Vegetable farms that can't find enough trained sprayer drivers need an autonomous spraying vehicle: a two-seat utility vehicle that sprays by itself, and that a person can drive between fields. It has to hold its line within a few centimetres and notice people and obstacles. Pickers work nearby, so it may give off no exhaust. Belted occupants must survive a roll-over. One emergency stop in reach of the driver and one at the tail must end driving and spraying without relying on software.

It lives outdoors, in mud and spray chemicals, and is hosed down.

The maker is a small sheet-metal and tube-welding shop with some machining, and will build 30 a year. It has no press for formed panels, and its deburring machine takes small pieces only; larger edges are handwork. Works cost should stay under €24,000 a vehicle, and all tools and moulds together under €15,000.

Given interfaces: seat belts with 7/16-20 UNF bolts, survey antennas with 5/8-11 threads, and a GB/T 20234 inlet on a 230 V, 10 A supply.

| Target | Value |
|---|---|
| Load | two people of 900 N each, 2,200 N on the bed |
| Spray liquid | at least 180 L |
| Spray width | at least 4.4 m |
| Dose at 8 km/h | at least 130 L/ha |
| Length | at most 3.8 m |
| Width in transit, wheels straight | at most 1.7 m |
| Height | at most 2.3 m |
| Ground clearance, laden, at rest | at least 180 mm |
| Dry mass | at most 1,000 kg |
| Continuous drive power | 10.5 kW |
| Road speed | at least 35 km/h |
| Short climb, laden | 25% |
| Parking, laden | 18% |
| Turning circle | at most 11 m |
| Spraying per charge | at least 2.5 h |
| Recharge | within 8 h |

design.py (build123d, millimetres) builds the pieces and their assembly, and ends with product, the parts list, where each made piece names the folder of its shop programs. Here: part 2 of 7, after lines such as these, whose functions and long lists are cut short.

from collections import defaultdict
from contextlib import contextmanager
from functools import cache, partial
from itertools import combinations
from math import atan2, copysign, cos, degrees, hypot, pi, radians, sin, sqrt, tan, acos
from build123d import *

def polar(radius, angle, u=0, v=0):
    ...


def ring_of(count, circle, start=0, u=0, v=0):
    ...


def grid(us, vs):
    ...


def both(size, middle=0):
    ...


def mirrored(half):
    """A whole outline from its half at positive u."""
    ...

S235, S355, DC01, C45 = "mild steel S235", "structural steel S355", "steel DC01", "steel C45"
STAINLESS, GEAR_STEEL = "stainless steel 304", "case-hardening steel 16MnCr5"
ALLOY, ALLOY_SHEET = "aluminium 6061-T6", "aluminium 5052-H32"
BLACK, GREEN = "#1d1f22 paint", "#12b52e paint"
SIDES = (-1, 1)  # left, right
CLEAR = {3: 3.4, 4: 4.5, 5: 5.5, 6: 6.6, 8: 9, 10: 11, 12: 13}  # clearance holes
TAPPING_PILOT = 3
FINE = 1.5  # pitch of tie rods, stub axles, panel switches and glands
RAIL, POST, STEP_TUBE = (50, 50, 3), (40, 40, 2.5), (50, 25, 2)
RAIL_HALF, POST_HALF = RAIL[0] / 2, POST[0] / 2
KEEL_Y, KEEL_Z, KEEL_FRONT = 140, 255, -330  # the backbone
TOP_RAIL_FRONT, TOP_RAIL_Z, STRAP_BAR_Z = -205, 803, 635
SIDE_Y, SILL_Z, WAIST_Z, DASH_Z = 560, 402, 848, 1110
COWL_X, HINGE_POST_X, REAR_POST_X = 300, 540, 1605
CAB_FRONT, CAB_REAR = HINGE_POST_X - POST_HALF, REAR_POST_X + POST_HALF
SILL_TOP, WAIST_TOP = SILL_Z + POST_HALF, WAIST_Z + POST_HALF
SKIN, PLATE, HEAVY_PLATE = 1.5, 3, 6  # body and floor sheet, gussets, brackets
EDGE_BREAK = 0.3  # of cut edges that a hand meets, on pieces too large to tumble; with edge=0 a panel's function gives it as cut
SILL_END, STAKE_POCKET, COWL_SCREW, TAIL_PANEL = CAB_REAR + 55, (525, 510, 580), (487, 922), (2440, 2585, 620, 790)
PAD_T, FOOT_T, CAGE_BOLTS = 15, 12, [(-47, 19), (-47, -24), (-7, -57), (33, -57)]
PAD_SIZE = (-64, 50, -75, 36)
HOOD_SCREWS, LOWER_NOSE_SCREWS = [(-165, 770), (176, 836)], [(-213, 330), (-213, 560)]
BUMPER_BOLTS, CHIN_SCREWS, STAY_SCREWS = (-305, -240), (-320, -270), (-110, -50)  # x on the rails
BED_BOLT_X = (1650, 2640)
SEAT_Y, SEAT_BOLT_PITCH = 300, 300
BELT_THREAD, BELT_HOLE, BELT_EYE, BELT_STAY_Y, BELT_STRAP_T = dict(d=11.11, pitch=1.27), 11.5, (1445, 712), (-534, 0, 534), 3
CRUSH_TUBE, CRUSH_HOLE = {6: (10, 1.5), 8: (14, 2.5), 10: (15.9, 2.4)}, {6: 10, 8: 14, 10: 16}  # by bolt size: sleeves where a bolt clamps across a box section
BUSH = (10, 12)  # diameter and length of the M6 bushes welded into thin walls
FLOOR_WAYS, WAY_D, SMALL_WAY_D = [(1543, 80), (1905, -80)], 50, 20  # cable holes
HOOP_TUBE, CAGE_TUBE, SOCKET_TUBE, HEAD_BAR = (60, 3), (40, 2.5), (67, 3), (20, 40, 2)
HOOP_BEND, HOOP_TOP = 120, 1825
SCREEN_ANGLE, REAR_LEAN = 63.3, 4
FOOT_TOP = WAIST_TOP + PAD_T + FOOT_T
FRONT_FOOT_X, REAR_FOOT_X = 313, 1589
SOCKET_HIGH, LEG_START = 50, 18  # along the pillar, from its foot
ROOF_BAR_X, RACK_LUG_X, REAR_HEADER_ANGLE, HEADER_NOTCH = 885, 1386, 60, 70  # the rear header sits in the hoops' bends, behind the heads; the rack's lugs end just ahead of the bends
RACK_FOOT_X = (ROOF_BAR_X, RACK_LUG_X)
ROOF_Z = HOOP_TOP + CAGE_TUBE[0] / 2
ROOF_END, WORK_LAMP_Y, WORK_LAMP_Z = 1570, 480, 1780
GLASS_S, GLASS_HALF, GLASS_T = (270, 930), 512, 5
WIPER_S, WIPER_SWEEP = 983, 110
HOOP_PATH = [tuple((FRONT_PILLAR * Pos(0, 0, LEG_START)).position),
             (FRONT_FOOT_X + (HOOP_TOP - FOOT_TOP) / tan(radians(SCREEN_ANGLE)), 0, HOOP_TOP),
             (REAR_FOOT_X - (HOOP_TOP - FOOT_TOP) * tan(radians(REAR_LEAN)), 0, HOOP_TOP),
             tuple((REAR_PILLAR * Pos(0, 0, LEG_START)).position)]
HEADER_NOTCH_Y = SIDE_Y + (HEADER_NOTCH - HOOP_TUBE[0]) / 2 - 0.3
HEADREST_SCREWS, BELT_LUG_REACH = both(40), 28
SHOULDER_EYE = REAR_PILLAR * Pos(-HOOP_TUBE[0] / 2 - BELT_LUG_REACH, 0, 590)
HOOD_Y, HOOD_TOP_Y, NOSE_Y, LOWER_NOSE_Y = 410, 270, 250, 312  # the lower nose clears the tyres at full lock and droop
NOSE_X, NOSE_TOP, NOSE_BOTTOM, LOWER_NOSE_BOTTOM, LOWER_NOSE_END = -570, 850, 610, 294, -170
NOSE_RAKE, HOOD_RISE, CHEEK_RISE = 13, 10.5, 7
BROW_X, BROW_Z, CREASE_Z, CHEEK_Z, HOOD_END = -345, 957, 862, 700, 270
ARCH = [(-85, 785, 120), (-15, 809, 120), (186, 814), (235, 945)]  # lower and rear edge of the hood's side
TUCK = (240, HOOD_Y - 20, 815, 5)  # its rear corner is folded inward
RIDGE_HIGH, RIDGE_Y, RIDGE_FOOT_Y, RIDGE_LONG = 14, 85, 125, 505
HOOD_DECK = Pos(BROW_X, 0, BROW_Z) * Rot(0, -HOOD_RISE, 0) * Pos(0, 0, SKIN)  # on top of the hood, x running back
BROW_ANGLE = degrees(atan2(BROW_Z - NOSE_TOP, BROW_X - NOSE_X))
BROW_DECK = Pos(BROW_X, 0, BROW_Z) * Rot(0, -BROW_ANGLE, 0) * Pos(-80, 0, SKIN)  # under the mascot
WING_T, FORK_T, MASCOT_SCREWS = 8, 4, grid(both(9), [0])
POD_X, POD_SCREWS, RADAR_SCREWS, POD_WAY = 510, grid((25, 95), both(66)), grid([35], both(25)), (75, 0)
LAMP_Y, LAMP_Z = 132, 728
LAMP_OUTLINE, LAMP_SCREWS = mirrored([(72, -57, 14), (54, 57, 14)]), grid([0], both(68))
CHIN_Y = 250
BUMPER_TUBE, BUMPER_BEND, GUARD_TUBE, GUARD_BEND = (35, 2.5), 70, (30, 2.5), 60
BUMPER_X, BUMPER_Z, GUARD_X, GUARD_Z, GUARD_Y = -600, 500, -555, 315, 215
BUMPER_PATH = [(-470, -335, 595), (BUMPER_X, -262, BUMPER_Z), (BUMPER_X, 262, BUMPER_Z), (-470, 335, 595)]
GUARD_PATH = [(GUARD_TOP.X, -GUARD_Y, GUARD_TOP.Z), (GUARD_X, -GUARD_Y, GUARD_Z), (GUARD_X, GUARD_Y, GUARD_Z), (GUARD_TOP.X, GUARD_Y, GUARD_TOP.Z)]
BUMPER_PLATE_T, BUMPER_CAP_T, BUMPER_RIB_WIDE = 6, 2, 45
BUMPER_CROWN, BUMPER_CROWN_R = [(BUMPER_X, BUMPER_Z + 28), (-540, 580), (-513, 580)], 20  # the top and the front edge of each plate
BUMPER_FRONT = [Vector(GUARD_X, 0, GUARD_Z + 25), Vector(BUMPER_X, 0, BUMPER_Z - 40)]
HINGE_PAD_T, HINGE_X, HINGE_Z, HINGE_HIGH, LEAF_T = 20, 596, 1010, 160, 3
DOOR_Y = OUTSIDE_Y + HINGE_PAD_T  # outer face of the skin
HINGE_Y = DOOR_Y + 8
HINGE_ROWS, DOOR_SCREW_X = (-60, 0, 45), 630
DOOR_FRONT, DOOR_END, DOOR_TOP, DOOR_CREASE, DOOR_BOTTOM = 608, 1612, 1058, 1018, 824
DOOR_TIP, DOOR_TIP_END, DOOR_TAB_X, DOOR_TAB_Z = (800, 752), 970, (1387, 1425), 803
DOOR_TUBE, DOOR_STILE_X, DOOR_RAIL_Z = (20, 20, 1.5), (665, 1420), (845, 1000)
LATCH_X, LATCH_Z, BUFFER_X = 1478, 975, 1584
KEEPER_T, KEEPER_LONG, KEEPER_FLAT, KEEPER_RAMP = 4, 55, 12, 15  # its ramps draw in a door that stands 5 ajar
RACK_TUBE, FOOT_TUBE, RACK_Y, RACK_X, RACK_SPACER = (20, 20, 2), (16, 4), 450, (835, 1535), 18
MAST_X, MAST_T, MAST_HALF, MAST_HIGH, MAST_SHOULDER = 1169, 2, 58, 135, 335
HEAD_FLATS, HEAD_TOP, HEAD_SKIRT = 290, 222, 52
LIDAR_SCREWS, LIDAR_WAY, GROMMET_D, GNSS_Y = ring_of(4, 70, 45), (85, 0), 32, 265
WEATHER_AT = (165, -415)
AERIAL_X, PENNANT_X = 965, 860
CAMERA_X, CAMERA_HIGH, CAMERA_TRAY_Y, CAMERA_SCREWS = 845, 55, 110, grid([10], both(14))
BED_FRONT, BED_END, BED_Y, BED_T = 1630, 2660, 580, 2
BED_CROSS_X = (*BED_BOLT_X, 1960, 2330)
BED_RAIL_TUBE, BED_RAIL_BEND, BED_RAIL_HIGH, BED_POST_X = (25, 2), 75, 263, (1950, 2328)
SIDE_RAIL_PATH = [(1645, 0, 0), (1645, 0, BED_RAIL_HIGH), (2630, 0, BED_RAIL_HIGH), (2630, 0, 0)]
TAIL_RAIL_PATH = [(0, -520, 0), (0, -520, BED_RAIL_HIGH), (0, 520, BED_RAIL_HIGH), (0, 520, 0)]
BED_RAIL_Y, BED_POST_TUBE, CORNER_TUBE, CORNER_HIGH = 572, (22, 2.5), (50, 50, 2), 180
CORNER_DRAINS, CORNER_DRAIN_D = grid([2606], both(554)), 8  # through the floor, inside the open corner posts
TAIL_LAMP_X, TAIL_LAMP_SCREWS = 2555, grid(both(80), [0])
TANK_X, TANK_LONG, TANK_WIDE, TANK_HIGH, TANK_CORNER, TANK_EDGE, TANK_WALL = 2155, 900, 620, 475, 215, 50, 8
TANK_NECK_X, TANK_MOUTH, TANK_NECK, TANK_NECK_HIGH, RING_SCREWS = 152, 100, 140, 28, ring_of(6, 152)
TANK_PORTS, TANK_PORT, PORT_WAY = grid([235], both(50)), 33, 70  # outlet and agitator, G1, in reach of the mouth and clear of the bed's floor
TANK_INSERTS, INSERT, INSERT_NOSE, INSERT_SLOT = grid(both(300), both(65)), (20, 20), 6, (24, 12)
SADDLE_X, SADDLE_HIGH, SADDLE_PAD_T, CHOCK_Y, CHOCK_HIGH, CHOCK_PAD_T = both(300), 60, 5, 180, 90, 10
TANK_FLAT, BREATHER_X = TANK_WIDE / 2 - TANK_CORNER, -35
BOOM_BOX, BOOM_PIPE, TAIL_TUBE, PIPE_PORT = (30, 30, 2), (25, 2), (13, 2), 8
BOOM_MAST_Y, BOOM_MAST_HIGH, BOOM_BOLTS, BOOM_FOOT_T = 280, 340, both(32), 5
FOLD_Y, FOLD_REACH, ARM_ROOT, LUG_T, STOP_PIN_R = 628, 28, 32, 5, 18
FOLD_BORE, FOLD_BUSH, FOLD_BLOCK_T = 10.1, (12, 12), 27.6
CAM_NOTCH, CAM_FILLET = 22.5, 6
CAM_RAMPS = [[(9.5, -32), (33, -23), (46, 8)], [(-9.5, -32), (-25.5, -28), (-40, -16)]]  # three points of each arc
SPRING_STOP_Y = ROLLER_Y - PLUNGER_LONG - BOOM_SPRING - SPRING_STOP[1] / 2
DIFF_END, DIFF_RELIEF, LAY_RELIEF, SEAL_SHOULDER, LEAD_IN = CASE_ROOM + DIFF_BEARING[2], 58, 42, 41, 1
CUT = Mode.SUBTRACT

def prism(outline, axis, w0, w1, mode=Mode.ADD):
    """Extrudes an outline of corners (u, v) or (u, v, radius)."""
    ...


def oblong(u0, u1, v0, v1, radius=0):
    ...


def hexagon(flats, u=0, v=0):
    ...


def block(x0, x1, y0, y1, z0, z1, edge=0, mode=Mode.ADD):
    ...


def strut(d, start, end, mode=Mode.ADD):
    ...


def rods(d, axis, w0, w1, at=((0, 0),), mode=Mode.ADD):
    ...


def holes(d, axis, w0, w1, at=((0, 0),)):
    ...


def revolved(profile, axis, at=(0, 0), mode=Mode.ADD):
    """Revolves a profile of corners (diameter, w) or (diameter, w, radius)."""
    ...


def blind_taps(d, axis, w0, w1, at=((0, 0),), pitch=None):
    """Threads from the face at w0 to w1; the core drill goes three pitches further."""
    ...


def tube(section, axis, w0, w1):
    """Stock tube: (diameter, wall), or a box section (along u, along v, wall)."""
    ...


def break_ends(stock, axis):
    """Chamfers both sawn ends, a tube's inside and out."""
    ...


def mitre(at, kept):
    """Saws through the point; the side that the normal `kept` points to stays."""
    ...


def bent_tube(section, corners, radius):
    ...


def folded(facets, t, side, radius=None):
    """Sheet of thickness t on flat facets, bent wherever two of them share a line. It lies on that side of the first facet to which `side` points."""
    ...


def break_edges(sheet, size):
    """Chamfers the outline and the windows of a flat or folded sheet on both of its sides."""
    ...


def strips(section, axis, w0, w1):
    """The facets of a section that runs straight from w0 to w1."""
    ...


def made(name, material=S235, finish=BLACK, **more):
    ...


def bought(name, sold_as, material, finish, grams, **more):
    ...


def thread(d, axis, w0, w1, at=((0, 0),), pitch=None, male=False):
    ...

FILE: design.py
# ---------------------------------------------------------------- cage and windscreen
@made("Cage hoop", S355)
def make_cage_hoop():
    with BuildPart() as hoop:
        bent_tube(HOOP_TUBE, HOOP_PATH, HOOP_BEND)
    return hoop.part


def pillar_socket(lean):
    tube(SOCKET_TUBE, "z", -30, SOCKET_HIGH)
    mitre((0, 0, 0), (-sin(radians(lean)), 0, cos(radians(lean))))


@made("Front socket")
def make_front_socket():
    with BuildPart() as socket:
        pillar_socket(90 - SCREEN_ANGLE)
    return socket.part


@made("Rear socket")
def make_rear_socket():
    with BuildPart() as socket:
        pillar_socket(-REAR_LEAN)
    return socket.part


@made("Cage foot", S355)
def make_cage_foot():
    with BuildPart() as foot:
        prism(oblong(*PAD_SIZE, 6), "z", *both(FOOT_T / 2))
        holes(CLEAR[12], "z", *both(FOOT_T / 2), CAGE_BOLTS)
    return foot.part


@made("Screen bar")
def make_screen_bar():
    with BuildPart() as bar:
        tube(CAGE_TUBE, "y", *both(SIDE_Y - 23))
        holes(HOOP_TUBE[0], "z", -30, 30, grid([0], both(SIDE_Y)))  # notched for the hoops
    return bar.part


@made("Roof bar")
def make_roof_bar():
    with BuildPart() as bar:
        add(make_screen_bar())
        holes(CRUSH_HOLE[6], "x", *both(CAGE_TUBE[0] / 2), grid(both(RACK_Y), [0]))
    return bar.part


@made("Rear header")
def make_rear_header():
    with BuildPart() as bar:
        tube(CAGE_TUBE, "y", *both(SIDE_Y - 25))
        holes(HEADER_NOTCH, "z", -30, 30, grid([0], both(HEADER_NOTCH_Y)))
    return bar.part


@made("Rack lug")
def make_rack_lug():
    """Lies under the roof, with its root against the hoop"""
    root = SIDE_Y - RACK_Y - sqrt((HOOP_TUBE[0] / 2) ** 2 - (ROOF_Z - HEAVY_PLATE - HOOP_TOP) ** 2)
    with BuildPart() as lug:
        prism(mirrored([(15, -18, 12), (25, root)]), "z", -HEAVY_PLATE, 0)
        holes(CLEAR[6], "z", -HEAVY_PLATE, 0)
    return lug.part


@made("Belt lug", S355)
def make_belt_lug():
    with BuildPart() as lug:
        prism([(BELT_LUG_REACH, -32), (BELT_LUG_REACH, 32), (-20, 16, 14), (-20, -16, 14)], "y", *both(HEAVY_PLATE / 2))
        holes(BELT_HOLE, "y", *both(HEAVY_PLATE / 2))
    return lug.part


HEAD_BAR_BOLTS = [(y + v, 0) for y, v in grid(both(SEAT_Y), HEADREST_SCREWS)]


@made("Headrest bar")
def make_headrest_bar():
    with BuildPart() as bar:
        tube(HEAD_BAR, "y", *both(SIDE_Y + 10))
        holes(CRUSH_HOLE[8], "x", *both(HEAD_BAR[0] / 2), HEAD_BAR_BOLTS)
        break_ends(bar, Axis.Y)
    return bar.part


@made("Roof sleeve")
def make_roof_sleeve():
    with BuildPart() as sleeve:
        tube(CRUSH_TUBE[6], "z", *both(CAGE_TUBE[0] / 2))
    return sleeve.part


@made("Roof", DC01)
def make_roof(edge=EDGE_BREAK):
    with BuildPart() as roof:
        folded(strips([(772, -42), (850, 0), (ROOF_END, 0), (ROOF_END, -90)], "y", *both(SIDE_Y - 32)), SKIN, (0, 0, 1), 3)
        holes(CLEAR[6], "z", 0, SKIN, grid(RACK_FOOT_X, both(RACK_Y)))
        holes(CLEAR[8], "x", ROOF_END, ROOF_END + SKIN, grid(both(WORK_LAMP_Y), [WORK_LAMP_Z - ROOF_Z]))
        break_edges(roof, edge)
    return roof.part


@made("Screen frame", DC01)
def make_screen_frame(edge=EDGE_BREAK):
    """The glass's border, running down as the cowl."""
    with BuildPart() as frame:
        prism(mirrored([(470, -5, 5), (470, 60, 5), (535, 60, 5), (535, 1010, 30)]), "x", -SKIN, 0)
        prism(oblong(*both(GLASS_HALF - 20), GLASS_S[0] + 20, GLASS_S[1] - 20, 40), "x", -SKIN, 0, CUT)
        holes(16.5, "x", -SKIN, 0, [(0, WIPER_S)])
        break_edges(frame, edge)
    return frame.part


@made("Cowl side", DC01)
def make_cowl_side():
    """Closes the corner between the pillar and the hinge post."""
    back, low, high = HOOP_TUBE[0] / 2 / sin(radians(SCREEN_ANGLE)) + 6, WAIST_TOP - FOOT_TOP, DASH_Z + POST_HALF - FOOT_TOP
    with BuildPart() as plate:
        post = CAB_FRONT - FRONT_FOOT_X
        prism([(back + 4, low), (post, low), (post, high), (back + high / tan(radians(SCREEN_ANGLE)), high), (back + 4, 5)], "y", *both(SKIN / 2))
        holes(CLEAR[6], "y", *both(SKIN / 2), [(COWL_SCREW[0] - FRONT_FOOT_X, COWL_SCREW[1] - FOOT_TOP)])
    return plate.part


@bought("Screen seal", "self-adhesive glazing tape 18 x 2, EPDM", "rubber EPDM", "black rubber", 140)
def make_screen_seal():
    with BuildPart() as seal:
        prism(oblong(*both(GLASS_HALF), *GLASS_S, 55), "x", -2, 0)
        prism(oblong(*both(GLASS_HALF - 18), GLASS_S[0] + 18, GLASS_S[1] - 18, 40), "x", -2, 0, CUT)
    return seal.part


@bought("Windscreen", "laminated glass 1024 x 660 x 5, edges ground", "glass", "clear", 8400)
def make_windscreen():
    with BuildPart() as glass:
        prism(oblong(*both(GLASS_HALF), *GLASS_S, 55), "x", -GLASS_T, 0)
    return glass.part


WIPER = "wiper motor 12 V 20 W with worm gear, park switch, 110 degree sweep and M16 bush"


@bought("Wiper motor", WIPER, "aluminium", "black plastic", 900, threads=thread(16, "x", 0, -12, pitch=FINE, male=True))
def make_wiper_motor():
    with BuildPart() as motor:
        block(0, 60, -35, 35, -16, 16, 5)
        block(44, 95, -45, 150, -125, -5, 18)
        rods(16, "x", -12, 0)
        holes(8.1, "x", -12, 20)
        holes(24.1, "x", 19.95, 30.05)
    return motor.part


@bought("Wiper spindle", WIPER, "steel", "zinc steel", 50)
def make_wiper_spindle():
    with BuildPart() as spindle:
        rods(8, "x", -30, 20)
        rods(24, "x", 20, 30)
    return spindle.part


@bought("Wiper arm", "wiper arm with 400 mm blade and clamp head", "steel", BLACK, 250)
def make_wiper_arm():
    with BuildPart() as arm:
        prism([(-14, 14, 10), (14, 14, 10), (290, -165), (284, -175), (-14, -14, 10)], "x", -30, -20)
        prism([(110, -102), (114, -92), (474, -242), (470, -252)], "x", -24, -SKIN - 2.3 - GLASS_T)
        holes(8, "x", -30, -20)
    return arm.part


@bought("Work lamp", "LED work lamp 12 V 18 W with visor", "aluminium", "black plastic", 450, threads=thread(8, "x", 0, 14))
def make_work_lamp():
    with BuildPart() as lamp:
        block(0, 60, -15, 15, -14, 14)
        block(55, 125, -45, 45, -30, 18, 8)
        block(120, 170, -45, 45, -34, -20, 4)
        holes(8, "x", 0, 14)
    return lamp.part


@bought("Headrest", "headrest pad 210 x 130 on a steel back, vinyl", "steel", "black plastic", 600, threads=thread(8, "x", 0, -15, grid(HEADREST_SCREWS, [0])))
def make_headrest():
    with BuildPart() as rest:
        block(-75, 0, -105, 105, -65, 65, 30)
        holes(8, "x", -15, 0, grid(HEADREST_SCREWS, [0]))
    return rest.part


SEAT_BELT = "three-point seat belt: locking retractor, 47 mm webbing, tongue and end fitting, for 7/16-20 UNF bolts"
BELT_END = Vector(BELT_EYE[0], 0, BELT_EYE[1])
BELT_RUN, FITTING_LONG, REEL_LONG = SHOULDER_EYE.position - BELT_END, 45, 75
BELT_LINE = Pos(BELT_END) * Rot(0, degrees(atan2(BELT_RUN.X, BELT_RUN.Z)), 0)  # z runs up the stowed webbing
WEBBING = (*both(23.5), 0.9, 2.1)


@bought("Belt reel", SEAT_BELT, "steel", "black plastic", 800, threads=thread(axis="y", w0=0, w1=-22, **BELT_THREAD))
def make_belt_reel():
    with BuildPart() as reel:
        block(-25, 25, -56, 0, -REEL_LONG, 18, 3)
        holes(BELT_THREAD["d"], "y", -22, 0)
    return reel.part


@bought("Belt webbing", SEAT_BELT, "fabric", "black fabric", 45)
def make_belt_webbing():
    with BuildPart() as webbing:
        block(*WEBBING, FITTING_LONG, BELT_RUN.length - REEL_LONG)
    return webbing.part


@bought("Belt tongue", SEAT_BELT, "steel", "zinc steel", 70)
def make_belt_tongue():
    with BuildPart() as tongue:
        prism(oblong(-31, 31, 0, 22, 4), "y", -5, 5)
        prism(oblong(-12, 12, -45, 8, 4), "y", -3, 0)
        block(-6, 6, -3, 0, -37, -22, mode=CUT)
        block(*WEBBING, 0, 22, mode=CUT)
    return tongue.part


@bought("Belt end", SEAT_BELT, "steel", "black zinc steel", 50)
def make_belt_end():
    with BuildPart() as end:
        prism(mirrored([(14, -17, 10), (28, FITTING_LONG, 3)]), "y", 0, BELT_STRAP_T)
        holes(BELT_HOLE, "y", 0, BELT_STRAP_T)
    return end.part


@bought("Belt buckle", "seat belt buckle on a 200 mm steel stalk, for a 7/16-20 UNF bolt", "steel", "black plastic", 260)
def make_belt_buckle():
    with BuildPart() as buckle:
        prism(oblong(-15, 15, -17, 150, 12), "y", 0, BELT_STRAP_T)
        block(-23, 23, 1, 29, 125, 200, 6)
        block(-13, 13, 6, 10, 160, 200, mode=CUT)
        holes(BELT_HOLE, "y", 0, BELT_STRAP_T)
    return buckle.part


@bought("Belt bolt", "seat belt bolt 7/16-20 UNF x 1, grade 8", "steel", "zinc steel", 30, threads=thread(axis="z", w0=0, w1=-25.4, male=True, **BELT_THREAD))
def make_belt_bolt():
    with BuildPart() as screw:
        prism(hexagon(15.9), "z", 0, 7)
        rods(BELT_THREAD["d"], "z", -25.4, 0)
        chamfer(screw.edges().sort_by(Axis.Z)[0], LEAD_IN)
    return screw.part


@bought("Belt nut", "lock nut 7/16-20 UNF, grade 8", "steel", "zinc steel", 14, threads=thread(axis="z", w0=0, w1=10, **BELT_THREAD))
def make_belt_nut():
    with BuildPart() as nut:
        prism(hexagon(17.5), "z", 0, 10)
        holes(BELT_THREAD["d"], "z", 0, 10)
    return nut.part


# ---------------------------------------------------------------- hood, nose and bumper
def on_nose(y, z):
    """A point of the raked nose, whose corners sweep back at 45 degrees."""
    return NOSE_X + (NOSE_TOP - z) * tan(radians(NOSE_RAKE)) + max(abs(y) - NOSE_Y, 0), y, z


def run_back(start, x, angle=HOOD_RISE):
    return x, start[1], start[2] + (x - start[0]) * tan(radians(angle))


def pierce(place, d, at):
    """Holes through the skin that lies under this place."""
    for u, v in at:
        strut(d, (place * Pos(u, v, 1)).position, (place * Pos(u, v, -SKIN - 1)).position, CUT)


def lamp_place(y):
    return Pos(on_nose(y, LAMP_Z)) * Rot(0, -NOSE_RAKE, 0)


@made("Hood", DC01, GREEN)
def make_hood(edge=EDGE_BREAK):
    brows = [(BROW_X, side * HOOD_TOP_Y, BROW_Z) for side in SIDES]
    fronts = [brows, *[(brow, on_nose(side * HOOD_Y, CREASE_Z)) for side, brow in zip(SIDES, brows)]]
    with BuildPart() as hood:
        folded([[a, b, run_back(b, HOOD_END), run_back(a, HOOD_END)] for a, b in fronts], SKIN, (0, 0, 1))
        pierce(HOOD_DECK * Pos(POD_X, 0, 0), CLEAR[4], POD_SCREWS + RADAR_SCREWS)
        pierce(HOOD_DECK * Pos(POD_X, 0, 0), SMALL_WAY_D, [POD_WAY])
        break_edges(hood, edge)
    return hood.part


@made("Right hood side", DC01, GREEN)
def make_right_hood_side(edge=EDGE_BREAK):
    crease, cheek, under = on_nose(HOOD_Y, CREASE_Z), on_nose(HOOD_Y, CHEEK_Z), on_nose(LOWER_NOSE_Y, NOSE_BOTTOM)
    cheek_end = run_back(cheek, -136, CHEEK_RISE)
    with BuildPart() as side:
        folded([[crease, cheek, cheek_end, *[(p[0], HOOD_Y, *p[1:]) for p in ARCH], run_back(crease, HOOD_END)],
                [cheek, under, run_back(under, LOWER_NOSE_END, CHEEK_RISE), cheek_end], [*[(x, HOOD_Y, z) for x, z in ARCH[-2:]], TUCK]], SKIN, (0, 1, 0))
        holes(CLEAR[6], "y", HOOD_Y, HOOD_Y + SKIN, HOOD_SCREWS)
        break_edges(side, edge)
    return side.part


@made("Left hood side", DC01, GREEN)
def make_left_hood_side(edge=EDGE_BREAK):
    with BuildPart() as side:
        add(make_right_hood_side(edge))
        mirror(about=Plane.XZ, mode=Mode.REPLACE)
    return side.part


@made("Hood brow", DC01, GREEN)
def make_hood_brow(edge=EDGE_BREAK):
    corners = [[on_nose(side * NOSE_Y, NOSE_TOP), (BROW_X, side * HOOD_TOP_Y, BROW_Z), on_nose(side * HOOD_Y, CREASE_Z)] for side in SIDES]
    with BuildPart() as brow:
        folded([corners[0][:2] + corners[1][1::-1], *corners], SKIN, (0, 0, 1))
        pierce(BROW_DECK, CLEAR[4], MASCOT_SCREWS)
        break_edges(brow, edge)
    return brow.part


@made("Hood back", DC01, GREEN)
def make_hood_back():
    top, crease = run_back((BROW_X, HOOD_TOP_Y, BROW_Z), HOOD_END), run_back(on_nose(HOOD_Y, CREASE_Z), HOOD_END)
    with BuildPart() as back:
        prism(mirrored([(HOOD_Y - 30, crease[2] - 30), crease[1:], top[1:]]), "x", 0, SKIN)
    return back.part


@made("Hood ridge", DC01, GREEN)
def make_hood_ridge(edge=EDGE_BREAK):
    ramp = RIDGE_HIGH / tan(radians(BROW_ANGLE - HOOD_RISE))
    facets = [[(x, y, RIDGE_HIGH) for x, y, _ in oblong(ramp, RIDGE_LONG, *both(RIDGE_Y))],
              [(ramp, 1 - RIDGE_Y, RIDGE_HIGH), (ramp, RIDGE_Y - 1, RIDGE_HIGH), (6, RIDGE_FOOT_Y - 1, 0), (6, 1 - RIDGE_FOOT_Y, 0)]]
    facets += [[(ramp + 1, side * RIDGE_Y, RIDGE_HIGH), (RIDGE_LONG, side * RIDGE_Y, RIDGE_HIGH), (RIDGE_LONG, side * RIDGE_FOOT_Y, 0), (7, side * RIDGE_FOOT_Y, 0)] for side in SIDES]
    with BuildPart() as ridge:
        folded(facets, SKIN, (0, 0, 1))
        break_edges(ridge, edge)
    return ridge.part


@made("Mascot wing", STAINLESS, "polished stainless steel")
def make_mascot_wing():
    """Drawn upright; its foot lies on the sloping brow."""
    upright = [(14, 55, 6), (60, 78), (52, 84), (105, 96), (97, 103), (160, 122), (158, 128), (45, 122, 15), (-14, 75)]
    with BuildPart() as wing:
        foot = 14 / cos(radians(BROW_ANGLE))
        prism([(-foot, 0), (foot, 0), *[(*polar(hypot(*p[:2]), degrees(atan2(p[1], p[0])) - BROW_ANGLE), *p[2:]) for p in upright]], "y", *both(WING_T / 2))
        blind_taps(4, "z", 0, 10, MASCOT_SCREWS)
    return wing.part


@made("Mascot fork", STAINLESS, "polished stainless steel")
def make_mascot_fork():
    with BuildPart() as fork:
        prism(mirrored([(10, 0), (12, 60, 10), (38, 128, 3)]), "x", -FORK_T, 0)
        prism(mirrored([(4, 76, 2), (22, 118, 2)]), "x", -FORK_T, 0, CUT)
    return fork.part


@made("Radar pod", "PA12", "#3a3a3e plastic")
def make_radar_pod():
    with BuildPart() as pod:
        prism([(0, 0), (165, 0), (160, 32), (22, 76)], "y", -85, 85)
        fillet(pod.edges().filter_by_position(Axis.Z, 1, 100), 14)
        with BuildPart(mode=CUT) as room:
            prism([(3, 0), (162, 0), (157.5, 30), (24, 72)], "y", -82, 82)
            fillet(room.edges().filter_by_position(Axis.Z, 1, 100), 11)
        for x, y in POD_SCREWS:
            block(*both(6, x), *sorted((y * 0.9, y * 1.26)), 0, 16)
        holes(TAPPING_PILOT, "z", 0, 14, POD_SCREWS)
    return pod.part


@bought("Radar", "77 GHz radar 12 V 4 W, CAN", "PBT-GF30", "black plastic", 200, threads=thread(4, "z", 0, 10, grid([0], both(25))))
def make_radar():
    with BuildPart() as radar:
        block(-10, 14, -45, 45, 0, 55, 3)
        holes(4, "z", 0, 10, grid([0], both(25)))
    return radar.part


@made("Nose panel", DC01, "#26262a paint")
def make_nose_panel(edge=EDGE_BREAK):
    corner = [(NOSE_Y, NOSE_TOP), (HOOD_Y, CREASE_Z), (HOOD_Y, CHEEK_Z), (LOWER_NOSE_Y, NOSE_BOTTOM), (NOSE_Y, NOSE_BOTTOM)]
    with BuildPart() as cutter:
        prism(LAMP_OUTLINE, "x", -5, 5)
        rods(CLEAR[4], "x", -5, 5, LAMP_SCREWS)
    with BuildPart() as panel:
        middle = [on_nose(y, z) for y, z, _ in oblong(*both(NOSE_Y), NOSE_BOTTOM, NOSE_TOP)]
        folded([middle, *[[on_nose(side * y, z) for y, z in corner] for side in SIDES]], SKIN, (-1, 0, 0))
        add([lamp_place(y) * cutter.part for y in both(LAMP_Y)], mode=CUT)
        break_edges(panel, edge)
    return panel.part


@made("Nose stay")
def make_nose_stay():
    with BuildPart() as stay:
        prism([(on_nose(0, TOP_RAIL_Z + 30)[0], 30), (-35, 18, 5), (-35, -18, 5), (-400, -18), (on_nose(0, TOP_RAIL_Z + 10)[0], 10)], "y", *both(PLATE / 2))
        holes(CLEAR[6], "y", -2, 2, grid(STAY_SCREWS, [0]))
    return stay.part


@bought("Headlamp", "flush LED headlamp 12 V 24 W, six lenses", "PC", "#77736f plastic", 450, threads=thread(4, "x", 0, 10, LAMP_SCREWS))
def make_headlamp():
    with BuildPart() as lamp:
        prism(oblong(-78, 78, -76, 76, 20), "x", 0, 12)
        prism([(0.99 * u, 0.99 * v, r) for u, v, r in LAMP_OUTLINE], "x", -6, 45)
        for spot in grid((-32, 0, 32), both(20)):
            revolved([(28, -6), (14, 0), (10, -3), (0, -4), (0, -6)], "x", spot, CUT)
        holes(4, "x", 0, 10, LAMP_SCREWS)
    return lamp.part


@made("Lower nose", DC01, GREEN)
def make_lower_nose(edge=EDGE_BREAK):
    top, low, end = NOSE_BOTTOM - 3, LOWER_NOSE_BOTTOM, LOWER_NOSE_END
    facets = [[on_nose(y, z) for y, z, _ in oblong(*both(NOSE_Y), low, top)]]
    for side in SIDES:
        y = side * LOWER_NOSE_Y
        facets.append([on_nose(side * v, z) for v, z, _ in oblong(NOSE_Y, LOWER_NOSE_Y, low, top)])
        notch = [(end, y, 612), (end - 28, y, 608, 6), (end - 28, y, 490, 6), (end, y, 480)]
        facets.append([on_nose(y, low), on_nose(y, top), run_back(on_nose(y, top), end, CHEEK_RISE), *notch, (end, y, low, 20)])
    with BuildPart() as nose:
        folded(facets, SKIN, (-1, 0, 0), 5)
        holes(CLEAR[6], "y", *both(LOWER_NOSE_Y + SKIN), LOWER_NOSE_SCREWS)
        break_edges(nose, edge)
    return nose.part


@made("Chin plate", DC01, GREEN)
def make_chin_plate(edge=EDGE_BREAK):
    with BuildPart() as chin:
        floor = [(x, y, 0) for x, y, _ in oblong(-335, -222, *both(CHIN_Y - 60))]
        wings = [[(-335, side * (CHIN_Y - 60), 0), (-222, side * (CHIN_Y - 60), 0), (-222, side * (CHIN_Y + 60), 58), (-370, side * (CHIN_Y + 60), 58)] for side in SIDES]
        folded([floor, *wings], SKIN, (0, 0, -1))
        holes(CLEAR[6], "z", -SKIN, 0, grid(CHIN_SCREWS, both(KEEL_Y)))
        break_edges(chin, edge)
    return chin.part


@bought("Tube plug", "ribbed end plug for 35 x 2.5 tube", "PE", "black plastic", 6)
def make_tube_plug():
    with BuildPart() as plug:
        bore = BUMPER_TUBE[0] - 2 * BUMPER_TUBE[1]
        revolved([(0, -12), (bore - 1, -12), (bore + 0.1, -11), (bore + 0.1, 0), (BUMPER_TUBE[0], 0), (BUMPER_TUBE[0], 3, 2), (0, 3)], "z")
    return plug.part


@made("Bumper bow")
def make_bumper_bow():
    with BuildPart() as bow:
        bent_tube(BUMPER_TUBE, BUMPER_PATH, BUMPER_BEND)
    return bow.part


@made("Bumper guard")
def make_bumper_guard():
    with BuildPart() as guard:
        bent_tube(GUARD_TUBE, GUARD_PATH, GUARD_BEND)
    return guard.part


@made("Bumper plate")
def make_bumper_plate(edge=EDGE_BREAK):
    outline = [BUMPER_CROWN[0], (*BUMPER_CROWN[1], BUMPER_CROWN_R), BUMPER_CROWN[2], (on_nose(0, 520)[0] - 5, 520), (-540, 480, 20), (-490, 280, 30),
               (-222, 276, 5), (-222, 234, 5), (-510, 234, 30), (GUARD_X, GUARD_Z - 30), *[(end.X, end.Z) for end in BUMPER_FRONT]]
    with BuildPart() as plate:
        prism(outline, "y", *both(BUMPER_PLATE_T / 2))
        holes(BUMPER_TUBE[0], "y", -5, 5, [(BUMPER_X, BUMPER_Z)])
        holes(GUARD_TUBE[0], "y", -5, 5, [(GUARD_X, GUARD_Z)])
        holes(CLEAR[10], "y", -5, 5, grid(BUMPER_BOLTS, [KEEL_Z]))
        break_edges(plate, edge)
    return plate.part


@made("Bumper cap")
def make_bumper_cap():
    with BuildPart() as cap:
        folded(strips(BUMPER_CROWN, "y", *both(BUMPER_RIB_WIDE / 2)), BUMPER_CAP_T, (0, 0, 1), BUMPER_CROWN_R)
    return cap.part


@made("Bumper rib")
def make_bumper_rib():
    with BuildPart() as rib:
        prism(oblong(*both(BUMPER_RIB_WIDE / 2), 0, (BUMPER_FRONT[1] - BUMPER_FRONT[0]).length, 4), "x", -PLATE, 0)
    return rib.part


# ---------------------------------------------------------------- doors and mirrors
@made("Right door skin", DC01, GREEN)
def make_right_door_skin(edge=EDGE_BREAK):
    """Its outer face is y = 0. A flat ear at the front takes the hinge; behind it the top edge leans in."""
    ear, top = DOOR_SCREW_X + 16, HINGE_Z + HINGE_HIGH / 2
    face = [(DOOR_FRONT, DOOR_BOTTOM + 6, 5), (*DOOR_TIP, 30), (DOOR_TIP_END, DOOR_BOTTOM, 30), (DOOR_TAB_X[0], DOOR_BOTTOM, 10), (DOOR_TAB_X[1], DOOR_TAB_Z, 10),
            (DOOR_END, DOOR_TAB_Z, 10), (DOOR_END, DOOR_CREASE), (ear, DOOR_CREASE), (ear, top, 5), (DOOR_FRONT, top, 5)]
    with BuildPart() as skin:
        lip = [(ear + 2, 0, DOOR_CREASE), (DOOR_END, 0, DOOR_CREASE), (DOOR_END, -7, DOOR_TOP, 8), (ear + 2, -7, DOOR_TOP, 3)]
        folded([[(p[0], 0, *p[1:]) for p in face], lip], SKIN, (0, -1, 0))
        holes(CLEAR[6], "y", -SKIN, 0, [(DOOR_SCREW_X, HINGE_Z + z) for z in HINGE_ROWS])
        holes(22.5, "y", -SKIN, 0, [(LATCH_X, LATCH_Z)])
        holes(CLEAR[4], "y", -SKIN, 0, grid([LATCH_X], both(30, LATCH_Z)))
        break_edges(skin, edge)
    return skin.part


@made("Left door skin", DC01, GREEN)
def make_left_door_skin(edge=EDGE_BREAK):
    with BuildPart() as skin:
        add(make_right_door_skin(edge))
        mirror(about=Plane.XZ, mode=Mode.REPLACE)
    return skin.part


@made("Door rail", finish=GREEN)
def make_door_rail():
    with BuildPart() as rail:
        tube(DOOR_TUBE, "x", -DOOR_TUBE[0] / 2, DOOR_STILE_X[1] - DOOR_STILE_X[0] + DOOR_TUBE[0] / 2)
    return rail.part

@made("Door stile", finish=GREEN)
def make_door_stile():
    with BuildPart() as stile:
        tube(DOOR_TUBE, "z", DOOR_TUBE[0] / 2, DOOR_RAIL_Z[1] - DOOR_RAIL_Z[0] - DOOR_TUBE[0] / 2)
    return stile.part


@made("Door plate", finish=GREEN)
def make_door_plate():
    """Carries the hinge's load behind the skin into the door's frame"""
    with BuildPart() as plate:
        front, back, top = DOOR_FRONT + 4, DOOR_STILE_X[0] - DOOR_TUBE[0] / 2, HINGE_Z + HINGE_HIGH / 2 - 5
        prism([(front, DOOR_RAIL_Z[0], 5), (back, DOOR_RAIL_Z[0]), (back, DOOR_RAIL_Z[1]), (back - 11, DOOR_CREASE), (back - 11, top, 5), (front, top, 5)], "y", *both(HEAVY_PLATE / 2))
        holes(CLEAR[6], "y", *both(HEAVY_PLATE / 2), [(DOOR_SCREW_X, HINGE_Z + z) for z in HINGE_ROWS])
    return plate.part


@made("Hinge pad")
def make_hinge_pad():
    with BuildPart() as pad:
        block(-15, 15, *both(HINGE_PAD_T / 2), *both(HINGE_HIGH / 2))
        holes(6, "y", *both(HINGE_PAD_T / 2), grid([0], HINGE_ROWS))
        blind_taps(8, "z", HINGE_HIGH / 2, HINGE_HIGH / 2 - 16)  # the mirror's stem
    return pad.part


DOOR_HINGE = "heavy butt hinge 160 x 125, black steel, opens to 80 degrees"
HINGE_HOLES = sorted({*HINGE_ROWS, *[-z for z in HINGE_ROWS]})


@bought("Hinge fixed leaf", DOOR_HINGE, "steel", BLACK, 380)
def make_hinge_fixed_leaf():
    top, seat = HINGE_HIGH / 2, DOOR_Y - HINGE_Y
    with BuildPart() as leaf:
        block(-75, 0, seat, seat + LEAF_T, -top, top)
        rods(16, "z", -top, top)
        block(-12, 12, -12, 12, -40.1, 40.1, mode=CUT)
        rods(7.9, "z", -top, top)
        holes(CLEAR[6], "y", seat, 0, grid([HINGE_POST_X - HINGE_X], HINGE_HOLES))
    return leaf.part


@bought("Hinge moving leaf", DOOR_HINGE, "steel", BLACK, 260)
def make_hinge_moving_leaf():
    top, seat = HINGE_HIGH / 2, DOOR_Y - HINGE_Y
    with BuildPart() as leaf:
        block(10, 50, seat, seat + LEAF_T, -top, top)
        block(0, 12, seat, seat + LEAF_T, -40, 40)
        rods(16, "z", -40, 40)
        holes(8, "z", -40, 40)
        holes(CLEAR[6], "y", seat, 0, grid([DOOR_SCREW_X - HINGE_X], HINGE_HOLES))
    return leaf.part


DOOR_LATCH = "quarter-turn door latch with bar handle, cam and detent"


@bought("Latch case", DOOR_LATCH, "zinc", BLACK, 140, threads=thread(4, "y", 0, 8, grid([0], both(30))))
def make_latch_case():
    with BuildPart() as case:
        prism(oblong(-22, 22, -40, 40, 6), "y", 0, 10)
        rods(22, "y", -36, 0)
        holes(12.1, "y", -36, 10)
        holes(4, "y", 0, 8, grid([0], both(30)))
    return case.part


CAM_Y = SIDE_Y - DOOR_Y - KEEPER_T / 2 - 0.1  # the cam's face, behind the keeper


@bought("Latch handle", DOOR_LATCH, "zinc", BLACK, 130, threads=thread(4, "y", CAM_Y - 4, CAM_Y + 8))
def make_latch_handle():
    with BuildPart() as handle:
        block(-14, 14, 10.1, 26, -55, 55, 5)
        rods(12, "y", -36.1, 12)
        block(-4, 4, CAM_Y - 4, -36, -4, 4)
        holes(4, "y", CAM_Y - 4, CAM_Y + 8)
    return handle.part


@bought("Latch cam", "latch cam 45 mm for an 8 mm square", "steel", "zinc steel", 40)
def make_latch_cam():
    with BuildPart() as cam:
        prism(oblong(-10, 45, -10, 10, 6), "y", CAM_Y - 4, CAM_Y)
        rods(18, "y", CAM_Y, -36.1)
        block(-4, 4, CAM_Y - 4, -36, -4, 4, mode=CUT)
    return cam.part


@made("Latch keeper")
def make_latch_keeper():
    """The cam rides up either ramp and squeezes the door's buffer"""
    face = -KEEPER_T / 2
    ramps = [[(0, face, side * KEEPER_FLAT), (-KEEPER_LONG, face, side * KEEPER_FLAT),
              (-KEEPER_LONG, *polar(30, side * (90 - KEEPER_RAMP), face, side * KEEPER_FLAT), 3),
              (0, *polar(22, side * (90 - KEEPER_RAMP), face, side * KEEPER_FLAT))] for side in SIDES]
    with BuildPart() as keeper:
        folded([[(x, face, z) for x, z, _ in oblong(-KEEPER_LONG, 0, *both(KEEPER_FLAT))], *ramps], KEEPER_T, (0, 1, 0))
    return keeper.part


@bought("Door buffer", "self-adhesive rubber buffer 20 x 10", "rubber", "black rubber", 4)
def make_door_buffer():
    """The latched door squeezes it by 1.5."""
    with BuildPart() as buffer:
        rods(20, "z", 0, 10)
    return buffer.part


MIRROR = "side mirror 200 x 150 on an M8 stem"


@bought("Mirror stem", MIRROR, "steel", BLACK, 250, threads=thread(8, "z", 0, -13, male=True))
def make_mirror_stem():
    with BuildPart() as stem:
        bent_tube((18, 5), [(0, 0, 0), (0, 0, 55), (105, 0, 70), (105, 0, 175)], 22)
        rods(8.0, "z", -13, 0)
        rods(12, "z", 0, 10)
    return stem.part


@bought("Mirror head", MIRROR, "ABS", "black plastic", 400)
def make_mirror_head():
    with BuildPart() as head:
        prism(oblong(-55, 95, 0, 200, 35), "x", -24, 20)
        fillet(head.faces().sort_by(Axis.X)[0].edges(), 16)
        prism(oblong(-49, 89, 6, 194, 29), "x", 16, 20, CUT)
        rods(34, "z", -45, 8)
        holes(18, "z", -45, 20)
    return head.part


@bought("Left mirror head", MIRROR, "ABS", "black plastic", 400)
def make_left_mirror_head():
    with BuildPart() as head:
        add(make_mirror_head())
        mirror(about=Plane.XZ, mode=Mode.REPLACE)
    return head.part


# ---------------------------------------------------------------- roof rack and sensors
@made("Rack rail", ALLOY)
def make_rack_rail():
    with BuildPart() as rail:
        block(0, RACK_X[1] - RACK_X[0], *both(RACK_TUBE[0] / 2), *both(RACK_TUBE[1] / 2))
        holes(CLEAR[6], "z", -10, 10, [(x - RACK_X[0], 0) for x in (*RACK_FOOT_X, AERIAL_X, PENNANT_X)])
        break_ends(rail, Axis.X)
    return rail.part


@made("Rack bar", ALLOY)
def make_rack_bar():
    with BuildPart() as bar:
        tube(RACK_TUBE, "y", *both(RACK_Y - RACK_TUBE[0] / 2))
    return bar.part


@made("Rack foot", ALLOY)
def make_rack_foot():
    with BuildPart() as foot:
        tube(FOOT_TUBE, "z", 0, RACK_SPACER)
    return foot.part


@made("Rack plate", ALLOY_SHEET)
def make_rack_plate(edge=EDGE_BREAK):
    with BuildPart() as plate:
        prism(oblong(-160, 205, *both(RACK_Y + 5), 8), "z", -PLATE, 0)
        holes(CLEAR[8], "z", -PLATE, 0, [WEATHER_AT])
        holes(50, "z", -PLATE, 0, grid([0], both(GNSS_Y)))  # for the spanner
        holes(96, "z", -PLATE, 0)
        break_edges(plate, edge)
    return plate.part


@made("Mast truss", ALLOY_SHEET, "#45474b paint")
def make_mast_truss(edge=EDGE_BREAK):
    with BuildPart() as truss:
        prism(mirrored([(RACK_Y, 0), (MAST_SHOULDER, MAST_HIGH, 4)]), "x", *both(MAST_T / 2))
        for side in SIDES:
            for window in ([(135, 20), (215, 20), (175, 105)], [(200, 115), (280, 115), (240, 30)], [(265, 20), (335, 20), (303, 105)], [(355, 20), (410, 20), (328, 112)]):
                prism([(side * y, z, 4) for y, z in window], "x", -2, 2, CUT)
        prism(oblong(-60, 60, 15, 75, 8), "x", -2, 2, CUT)
        break_edges(truss, edge)
    return truss.part


@made("Mast saddle", ALLOY_SHEET, "#45474b paint")
def make_mast_saddle(edge=EDGE_BREAK):
    foot = (RACK_Y - (RACK_Y - MAST_SHOULDER) / MAST_HIGH, 1)
    with BuildPart() as saddle:
        folded(strips(mirrored([foot, (MAST_SHOULDER, MAST_HIGH)]), "x", *both(MAST_HALF + MAST_T / 2)), MAST_T, (0, 0, 1), 4)
        holes(16.5, "z", MAST_HIGH, MAST_HIGH + MAST_T, grid([0], both(GNSS_Y)))
        holes(96, "z", MAST_HIGH, MAST_HIGH + MAST_T)
        break_edges(saddle, edge)
    return saddle.part


@made("Pedestal half", ALLOY_SHEET)
def make_pedestal_half():
    root = MAST_HALF + MAST_T / 2
    with BuildPart() as half:
        folded(strips([(root, -105), (88, -105), (128, -65), (128, 65), (88, 105), (root, 105)], "z", 0, HEAD_TOP), MAST_T, (0, -1, 0))
        prism(oblong(-50, 50, 15, 75, 8), "x", 128, 128 + MAST_T, CUT)
    return half.part


@made("Lidar head", ALLOY_SHEET)
def make_lidar_head():
    corners = [Vector(*p, 0) for p in ring_of(8, HEAD_FLATS / cos(pi / 8), 22.5)]
    facets = [[tuple(p) for p in corners]]
    for a, b in zip(corners, corners[1:] + corners[:1]):
        relief, down = (b - a).normalized() * 2, Vector(0, 0, -HEAD_SKIRT)
        facets.append([tuple(p) for p in (a + relief, b - relief, b - relief + down, a + relief + down)])
    with BuildPart() as head:
        folded(facets, MAST_T, (0, 0, 1))
        holes(CLEAR[4], "z", 0, MAST_T, LIDAR_SCREWS)
        holes(GROMMET_D, "z", 0, MAST_T, [LIDAR_WAY])
    return head.part


@made("Camera post", ALLOY_SHEET)
def make_camera_post():
    with BuildPart() as post:
        folded(strips([(0, -18), (0, CAMERA_HIGH), (45, CAMERA_HIGH)], "y", *both(CAMERA_TRAY_Y)), PLATE, (-1, 0, 0), 4)
        for side in SIDES:
            prism(oblong(side * 25, side * 2 * CAMERA_TRAY_Y, -40, CAMERA_HIGH - 22, 5), "x", -PLATE, 0, CUT)
        holes(CLEAR[4], "z", CAMERA_HIGH, CAMERA_HIGH + 3, [(x + 15, y) for x, y in CAMERA_SCREWS])
    return post.part


@bought("Lidar", "32-line lidar 100 x 85, 12 V 12 W, Ethernet, IP67", "aluminium", "#2b2d33 plastic", 1000, threads=thread(4, "z", 0, 10, LIDAR_SCREWS))
def make_lidar():
    with BuildPart() as lidar:
        revolved([(0, 0), (98, 0), (98, 22), (93, 23), (93, 68), (98, 69), (98, 85, 8), (0, 85)], "z")
        holes(4, "z", 0, 10, LIDAR_SCREWS)
    return lidar.part


UNC_5_8 = dict(d=15.875, pitch=2.309)  # the survey thread 5/8-11


@bought("Satellite antenna", "RTK GNSS antenna 150 mm, 5/8-11 mount", "ASA", "white plastic", 420, threads=thread(axis="z", w0=0, w1=20, **UNC_5_8))
def make_satellite_antenna():
    with BuildPart() as antenna:
        revolved([(0, 0), (44, 0), (50, 10), (150, 14), (150, 30, 8), (80, 54, 60), (0, 54)], "z")
        holes(UNC_5_8["d"], "z", 0, 20)
    return antenna.part


@bought("Antenna bolt", "hexagon bolt 5/8-11 UNC x 3/4", "stainless steel", "stainless steel", 60, threads=thread(axis="z", w0=0, w1=-19, male=True, **UNC_5_8))
def make_antenna_bolt():
    with BuildPart() as screw:
        prism(hexagon(24), "z", 0, 10)
        rods(UNC_5_8["d"], "z", -19, 0)
    return screw.part


@bought("Weather station", "ultrasonic weather station 12 V 1 W, RS-485", "ASA", "#eceefa plastic", 1200, threads=thread(8, "z", 0, 14))
def make_weather_station():
    shields = [p for z in range(75, 125, 12) for p in ((84, z), (112, z), (104, z + 7), (84, z + 8))]
    with BuildPart() as station:
        revolved([(0, 0), (70, 0), (76, 30), (100, 55), (100, 70), (84, 71), *shields, (84, 133), (130, 133), (130, 150, 6), (60, 160), (0, 160)], "z")
        rods(9, "z", 150, 200, ring_of(4, 96, 10))
        revolved([(0, 195), (130, 195), (130, 232, 10), (80, 240), (76, 275, 12), (42, 282), (38, 305, 14), (0, 305)], "z")
        holes(8, "z", 0, 14)
    return station.part


@bought("Radio antenna", "4G and UHF rod antenna 36 x 175", "ASA", "white plastic", 200, threads=thread(6, "z", 0, 14))
def make_radio_antenna():
    with BuildPart() as antenna:
        revolved([(0, 0), (24, 0), (24, 45), (36, 55), (36, 175, 10), (0, 175)], "z")
        holes(6, "z", 0, 14)
    return antenna.part


PENNANT = "red car pennant on a staff with M6 foot"


@bought("Pennant staff", PENNANT, "PA6", "white plastic", 25, threads=thread(6, "z", 0, 14))
def make_pennant_staff():
    with BuildPart() as staff:
        rods(14, "z", 0, 22)
        strut(7, (0, 0, 18), (92, 0, 132))
        holes(6, "z", 0, 14)
    return staff.part


@bought("Pennant", PENNANT, "fabric", "#d01c34 fabric", 5)
def make_pennant():
    with BuildPart() as cloth:
        prism([(88, 127), (10, 30), (-20, 24), (-95, 4), (-50, 48), (10, 82)], "y", -0.5, 0.5)
        add(make_pennant_staff(), mode=CUT)
    return cloth.part


@bought("Camera", "HDR camera 12 V 3 W, Ethernet, IP67", "aluminium", "white paint", 250, threads=thread(4, "z", 0, 10, CAMERA_SCREWS))
def make_camera():
    with BuildPart() as camera:
        block(-25, 35, -36, 36, 0, 52, 7)
        rods(30, "x", -34, -25, [(0, 26)])
        holes(22, "x", -34, -30, [(0, 26)])
        holes(4, "z", 0, 10, CAMERA_SCREWS)
    return camera.part


# ---------------------------------------------------------------- bed and tank
@made("Bed side")
def make_bed_side():
    with BuildPart() as side:
        tube(POST, "x", 0, BED_END - BED_FRONT)
        holes(BUSH[0], "z", -POST_HALF, 0, [(TAIL_LAMP_X - BED_FRONT + x, y) for x, y in TAIL_LAMP_SCREWS])
    return side.part


@made("Bed bearer")
def make_bed_bearer():
    with BuildPart() as bearer:
        tube(POST, "y", *both(BED_Y - POST_HALF))
    return bearer.part


@made("Bed stringer")
def make_bed_stringer():
    with BuildPart() as stringer:
        tube(POST, "x", POST_HALF, BED_CROSS_X[2] - BED_CROSS_X[0] - POST_HALF)
    return stringer.part


@made("Bed end")
def make_bed_end():
    with BuildPart() as end:
        add(make_bed_bearer())
        holes(CRUSH_HOLE[10], "z", *both(POST_HALF), grid([0], both(KEEL_Y)))
        holes(CRUSH_HOLE[8], "x", *both(POST_HALF), [(side * BOOM_MAST_Y + y, 0) for side in SIDES for y in BOOM_BOLTS])
    return end.part


def insert_slots(t, at):
    long, wide = INSERT_SLOT
    for x, y in at:
        prism(oblong(*both(long / 2, x), *both(wide / 2, y), wide / 2), "z", 0, t, CUT)


@made("Tank bearer", S355)
def make_tank_bearer():
    with BuildPart() as bearer:
        prism(oblong(-25, 25, *both(CHOCK_Y - POST_HALF)), "z", 0, HEAVY_PLATE)
        insert_slots(HEAVY_PLATE, [(0, y) for _, y in TANK_INSERTS[:2]])
    return bearer.part


@made("Bed floor", DC01)
def make_bed_floor(edge=EDGE_BREAK):
    with BuildPart() as floor:
        prism(oblong(BED_FRONT, BED_END, *both(BED_Y + POST_HALF), 4), "z", 0, BED_T)
        holes(CLEAR[10], "z", 0, BED_T, grid(BED_BOLT_X, both(KEEL_Y)))
        holes(CORNER_DRAIN_D, "z", 0, BED_T, CORNER_DRAINS)
        holes(PORT_WAY, "z", 0, BED_T, [(TANK_X + x, y) for x, y in TANK_PORTS])
        insert_slots(BED_T, [(TANK_X + x, y) for x, y in TANK_INSERTS])
        break_edges(floor, edge)
    return floor.part


@made("Bed side rail")
def make_bed_side_rail():
    with BuildPart() as rail:
        bent_tube(BED_RAIL_TUBE, SIDE_RAIL_PATH, BED_RAIL_BEND)
    return rail.part


@made("Bed tail rail")
def make_bed_tail_rail():
    with BuildPart() as rail:
        bent_tube(BED_RAIL_TUBE, TAIL_RAIL_PATH, BED_RAIL_BEND)
    return rail.part


@made("Bed rail post")
def make_bed_rail_post():
    with BuildPart() as post:
        tube(BED_POST_TUBE, "z", 0, BED_RAIL_HIGH - 7)
        holes(BED_RAIL_TUBE[0], "x", -20, 20, [(0, BED_RAIL_HIGH)])
    return post.part


@made("Bed corner post")
def make_bed_corner_post():
    with BuildPart() as post:
        tube(CORNER_TUBE, "z", 0, CORNER_HIGH)
    return post.part


@bought("Tail lamp", "LED tail and brake lamp 12 V 5 W in a housing", "ABS", "black plastic", 300)
def make_tail_lamp():
    with BuildPart() as lamp:
        block(-100, 100, -20, 20, -36, 0, 4)
        holes(CLEAR[6], "z", -36, 0, TAIL_LAMP_SCREWS)
        holes(13, "z", -36, -8, TAIL_LAMP_SCREWS)
    return lamp.part


def tank_body(inset):
    """The tank's outer form, or with an inset the room inside it."""
    with BuildPart() as body:
        prism(oblong(*both(TANK_WIDE / 2 - inset), inset, TANK_HIGH - inset, TANK_CORNER - inset), "x", *both(TANK_LONG / 2 - inset))
        fillet([edge for end in body.faces().filter_by(Axis.X) for edge in end.edges()], TANK_EDGE - inset)
    return body.part


def insert_form(spot=(0, 0), mode=Mode.ADD):
    across, high = INSERT
    revolved([(0, 0), (across, 0), (across, high, INSERT_NOSE), (0, high)], "z", spot, mode)


def tank_moulding():
    """The closed shell as it leaves the mould; the wall grows over the inserts too."""
    boss, high = INSERT[0] + 2 * TANK_WALL, INSERT[1] + TANK_WALL
    with BuildPart() as shell:
        add(tank_body(0))
        add(tank_body(TANK_WALL), mode=CUT)
        for spot in TANK_INSERTS:
            revolved([(0, 0), (boss + 10, 0), (boss + 10, TANK_WALL), (boss, TANK_WALL, 3), (boss, high, 13.5), (0, high)], "z", spot)
            insert_form(spot, CUT)
    return shell.part


@made("Tank", "HDPE", "#f4f3ee plastic")
def make_tank():
    with BuildPart() as tank:
        add(tank_moulding())
        holes(TANK_MOUTH, "z", TANK_HIGH - TANK_WALL, TANK_HIGH, [(TANK_NECK_X, 0)])
        holes(TAPPING_PILOT, "z", TANK_HIGH - TANK_WALL, TANK_HIGH, [(TANK_NECK_X + x, y) for x, y in RING_SCREWS])
        holes(TANK_PORT + 1, "z", 0, TANK_WALL, TANK_PORTS)
    return tank.part


@bought("Tank insert", "blind mould-in insert M10, 20 x 20, knurled and grooved", "brass", "brass", 40, threads=thread(10, "z", 0, 17))
def make_tank_insert():
    with BuildPart() as insert:
        insert_form()
        holes(10, "z", 0, 17)
    return insert.part


TANK_LID = "screw lid 140 mm with ring, EPDM gaskets and breather"
LID_PITCH, LID_SKIRT = 6, 20


@bought("Lid ring", TANK_LID, "PP", "#1c2038 plastic", 120, threads=thread(TANK_NECK, "z", TANK_NECK_HIGH - LID_SKIRT, TANK_NECK_HIGH, pitch=LID_PITCH, male=True))
def make_lid_ring():
    with BuildPart() as ring:
        revolved([(TANK_MOUTH, 0), (164, 0), (164, 4), (TANK_NECK, 4), (TANK_NECK, TANK_NECK_HIGH), (TANK_MOUTH, TANK_NECK_HIGH)], "z")
        holes(CLEAR[4], "z", 0, 4, RING_SCREWS)
    return ring.part


@bought("Tank lid", TANK_LID, "PP", "#1c2038 plastic", 180, threads=thread(TANK_NECK, "z", -LID_SKIRT, 0, pitch=LID_PITCH) + thread(20, "z", 0, 6, [(BREATHER_X, 0)], FINE))
def make_tank_lid():
    with BuildPart() as lid:
        revolved([(0, 0), (TANK_NECK, 0), (TANK_NECK, -LID_SKIRT), (156, -LID_SKIRT), (156, 6, 3), (0, 6)], "z")
        rods(10, "z", -LID_SKIRT, 2, ring_of(12, 155))
        holes(20, "z", 0, 6, [(BREATHER_X, 0)])
    return lid.part


@bought("Lid breather", TANK_LID, "PP", "#d8304a plastic", 15, threads=thread(20, "z", 0, -6, pitch=FINE, male=True))
def make_lid_breather():
    with BuildPart() as cap:
        revolved([(8, -6), (20, -6), (20, 0), (40, 0), (40, 32, 15), (0, 32), (0, 12), (8, 12)], "z")
        holes(3, "x", 0, 20, [(0, 8)])
    return cap.part


@made("Tank saddle")
def make_tank_saddle():
    with BuildPart() as saddle:
        prism([(TANK_FLAT + y, z) for y, z in ((70, 0), (150, 0), (168, SADDLE_HIGH - 12), (168, SADDLE_HIGH), (70, SADDLE_HIGH))], "x", *both(HEAVY_PLATE / 2))
        holes(2 * (TANK_CORNER + SADDLE_PAD_T), "x", *both(HEAVY_PLATE / 2), [(TANK_FLAT, TANK_CORNER)])
    return saddle.part


@bought("Saddle pad", "self-adhesive rubber edging 12 x 5, 95 long", "rubber", "black rubber", 7)
def make_saddle_pad():
    with BuildPart() as pad:
        revolved(oblong(2 * TANK_CORNER, 2 * (TANK_CORNER + SADDLE_PAD_T), -6, 6), "x", (TANK_FLAT, TANK_CORNER))
        block(-6, 6, TANK_FLAT + 70, TANK_FLAT + 152, 0, TANK_CORNER, mode=Mode.INTERSECT)
    return pad.part


@made("Tank chock")
def make_tank_chock():
    with BuildPart() as chock:
        folded(strips([(38, -CHOCK_Y), (0, -CHOCK_Y), (0, CHOCK_Y), (38, CHOCK_Y)], "z", 0, CHOCK_HIGH), HEAVY_PLATE, (0, 1, 0), 8)
    return chock.part


@bought("Chock pad", "self-adhesive soft rubber pad 250 x 35 x 10", "rubber", "black rubber", 90)
def make_chock_pad():
    with BuildPart() as pad:
        block(-CHOCK_PAD_T, 0, -125, 125, CHOCK_HIGH - 35, CHOCK_HIGH)
    return pad.part


BULKHEAD = "tank bulkhead fitting G1 with hexagon flange and FKM gasket"
G1 = dict(d=TANK_PORT, axis="z", pitch=2.309)


def bulkhead(barb):
    prism(hexagon(41), "z", 0, 8)
    revolved([(0, 4), (55, 4), (55, 0), (TANK_PORT, 0), (TANK_PORT, -24), (barb, -24), (barb, -50), (0, -50)], "z")
    holes(barb - 4, "z", -50, 8)


@bought("Tank fitting", f"{BULKHEAD}, 19 mm barb", "PP", "black plastic", 45, threads=thread(w0=0, w1=-24, male=True, **G1))
def make_tank_fitting():
    with BuildPart() as fitting:
        bulkhead(19)
    return fitting.part


@bought("Return fitting", f"{BULKHEAD}, non-return flap and 13 mm barb", "PP", "black plastic", 45, threads=thread(w0=0, w1=-24, male=True, **G1))
def make_return_fitting():
    with BuildPart() as fitting:
        bulkhead(13)
    return fitting.part


@bought("Tank fitting nut", "back nut G1", "PP", "black plastic", 15, threads=thread(w0=0, w1=12, **G1))
def make_tank_fitting_nut():
    with BuildPart() as nut:
        prism(hexagon(46), "z", 0, 12)
        holes(TANK_PORT, "z", 0, 12)
    return nut.part


# ---------------------------------------------------------------- boom and plumbing
@made("Boom mast", STAINLESS, "stainless steel")
def make_boom_mast():
    with BuildPart() as mast:
        tube(BOOM_BOX, "z", -POST_HALF, BOOM_MAST_HIGH - POST_HALF)
        break_ends(mast, Axis.Z)
    return mast.part


@made("Boom foot", STAINLESS, "stainless steel")
def make_boom_foot():
    with BuildPart() as foot:
        prism(oblong(-48, 48, -26, 26, 5), "x", 0, BOOM_FOOT_T)
        holes(CLEAR[8], "x", 0, BOOM_FOOT_T, grid(BOOM_BOLTS, [0]))
    return foot.part


@made("Boom carrier", STAINLESS, "stainless steel")
def make_boom_carrier():
    with BuildPart() as carrier:
        tube(BOOM_BOX, "y", *both(FOLD_Y - 50))
        holes(6, "z", *both(BOOM_BOX[1] / 2), grid([0], both(FOLD_Y + SPRING_STOP_Y)))
    return carrier.part


@made("Fold lug", STAINLESS, "stainless steel")
def make_fold_lug():
    """The curved slot ends the arm's swing, forward and backward."""
    with BuildPart() as lug:
        with BuildSketch():
            Circle(FOLD_REACH)
            Polygon((-12, -95), (12, -95), (20, 0), (-20, 0), align=None)
            Circle(FOLD_BORE / 2, mode=CUT)
            SlotArc(Edge.make_circle(STOP_PIN_R, start_angle=0, end_angle=180), 6.4, mode=CUT)
        extrude(amount=LUG_T / 2, both=True)
    return lug.part


@made("Fold block", STAINLESS, "stainless steel")
def make_fold_block():
    back, front = CAM_RAMPS
    with BuildPart() as cam:
        with BuildSketch() as heart:
            with BuildLine():
                Polyline(front[0], (0, -CAM_NOTCH), back[0])
                ThreePointArc(*back)
                Polyline(back[-1], (18, ARM_ROOT), (-18, ARM_ROOT), front[-1])
                ThreePointArc(*front[::-1])
            make_face()
            fillet(heart.vertices(), CAM_FILLET)
        extrude(amount=FOLD_BLOCK_T / 2, both=True)
        holes(FOLD_BUSH[0], "z", *both(FOLD_BLOCK_T / 2))
        chamfer(cam.edges().filter_by(GeomType.CIRCLE).filter_by(lambda edge: edge.is_closed), LEAD_IN / 2)
        holes(6, "z", *both(FOLD_BLOCK_T / 2), [(0, STOP_PIN_R)])
    return cam.part


@bought("Fold bush", "flanged PTFE-lined bronze bush 10 x 12 x 12, flange 18 x 1", "bronze", "bronze", 5)
def make_fold_bush():
    (outside, long), bore = FOLD_BUSH, 10.04
    with BuildPart() as bush:
        revolved([(bore, 1), (18, 1), (18, 0), (outside + 0.04, 0), (outside + 0.04, 1.6 - long), (outside - 0.5, 1 - long), (bore, 1 - long)], "z")
    return bush.part
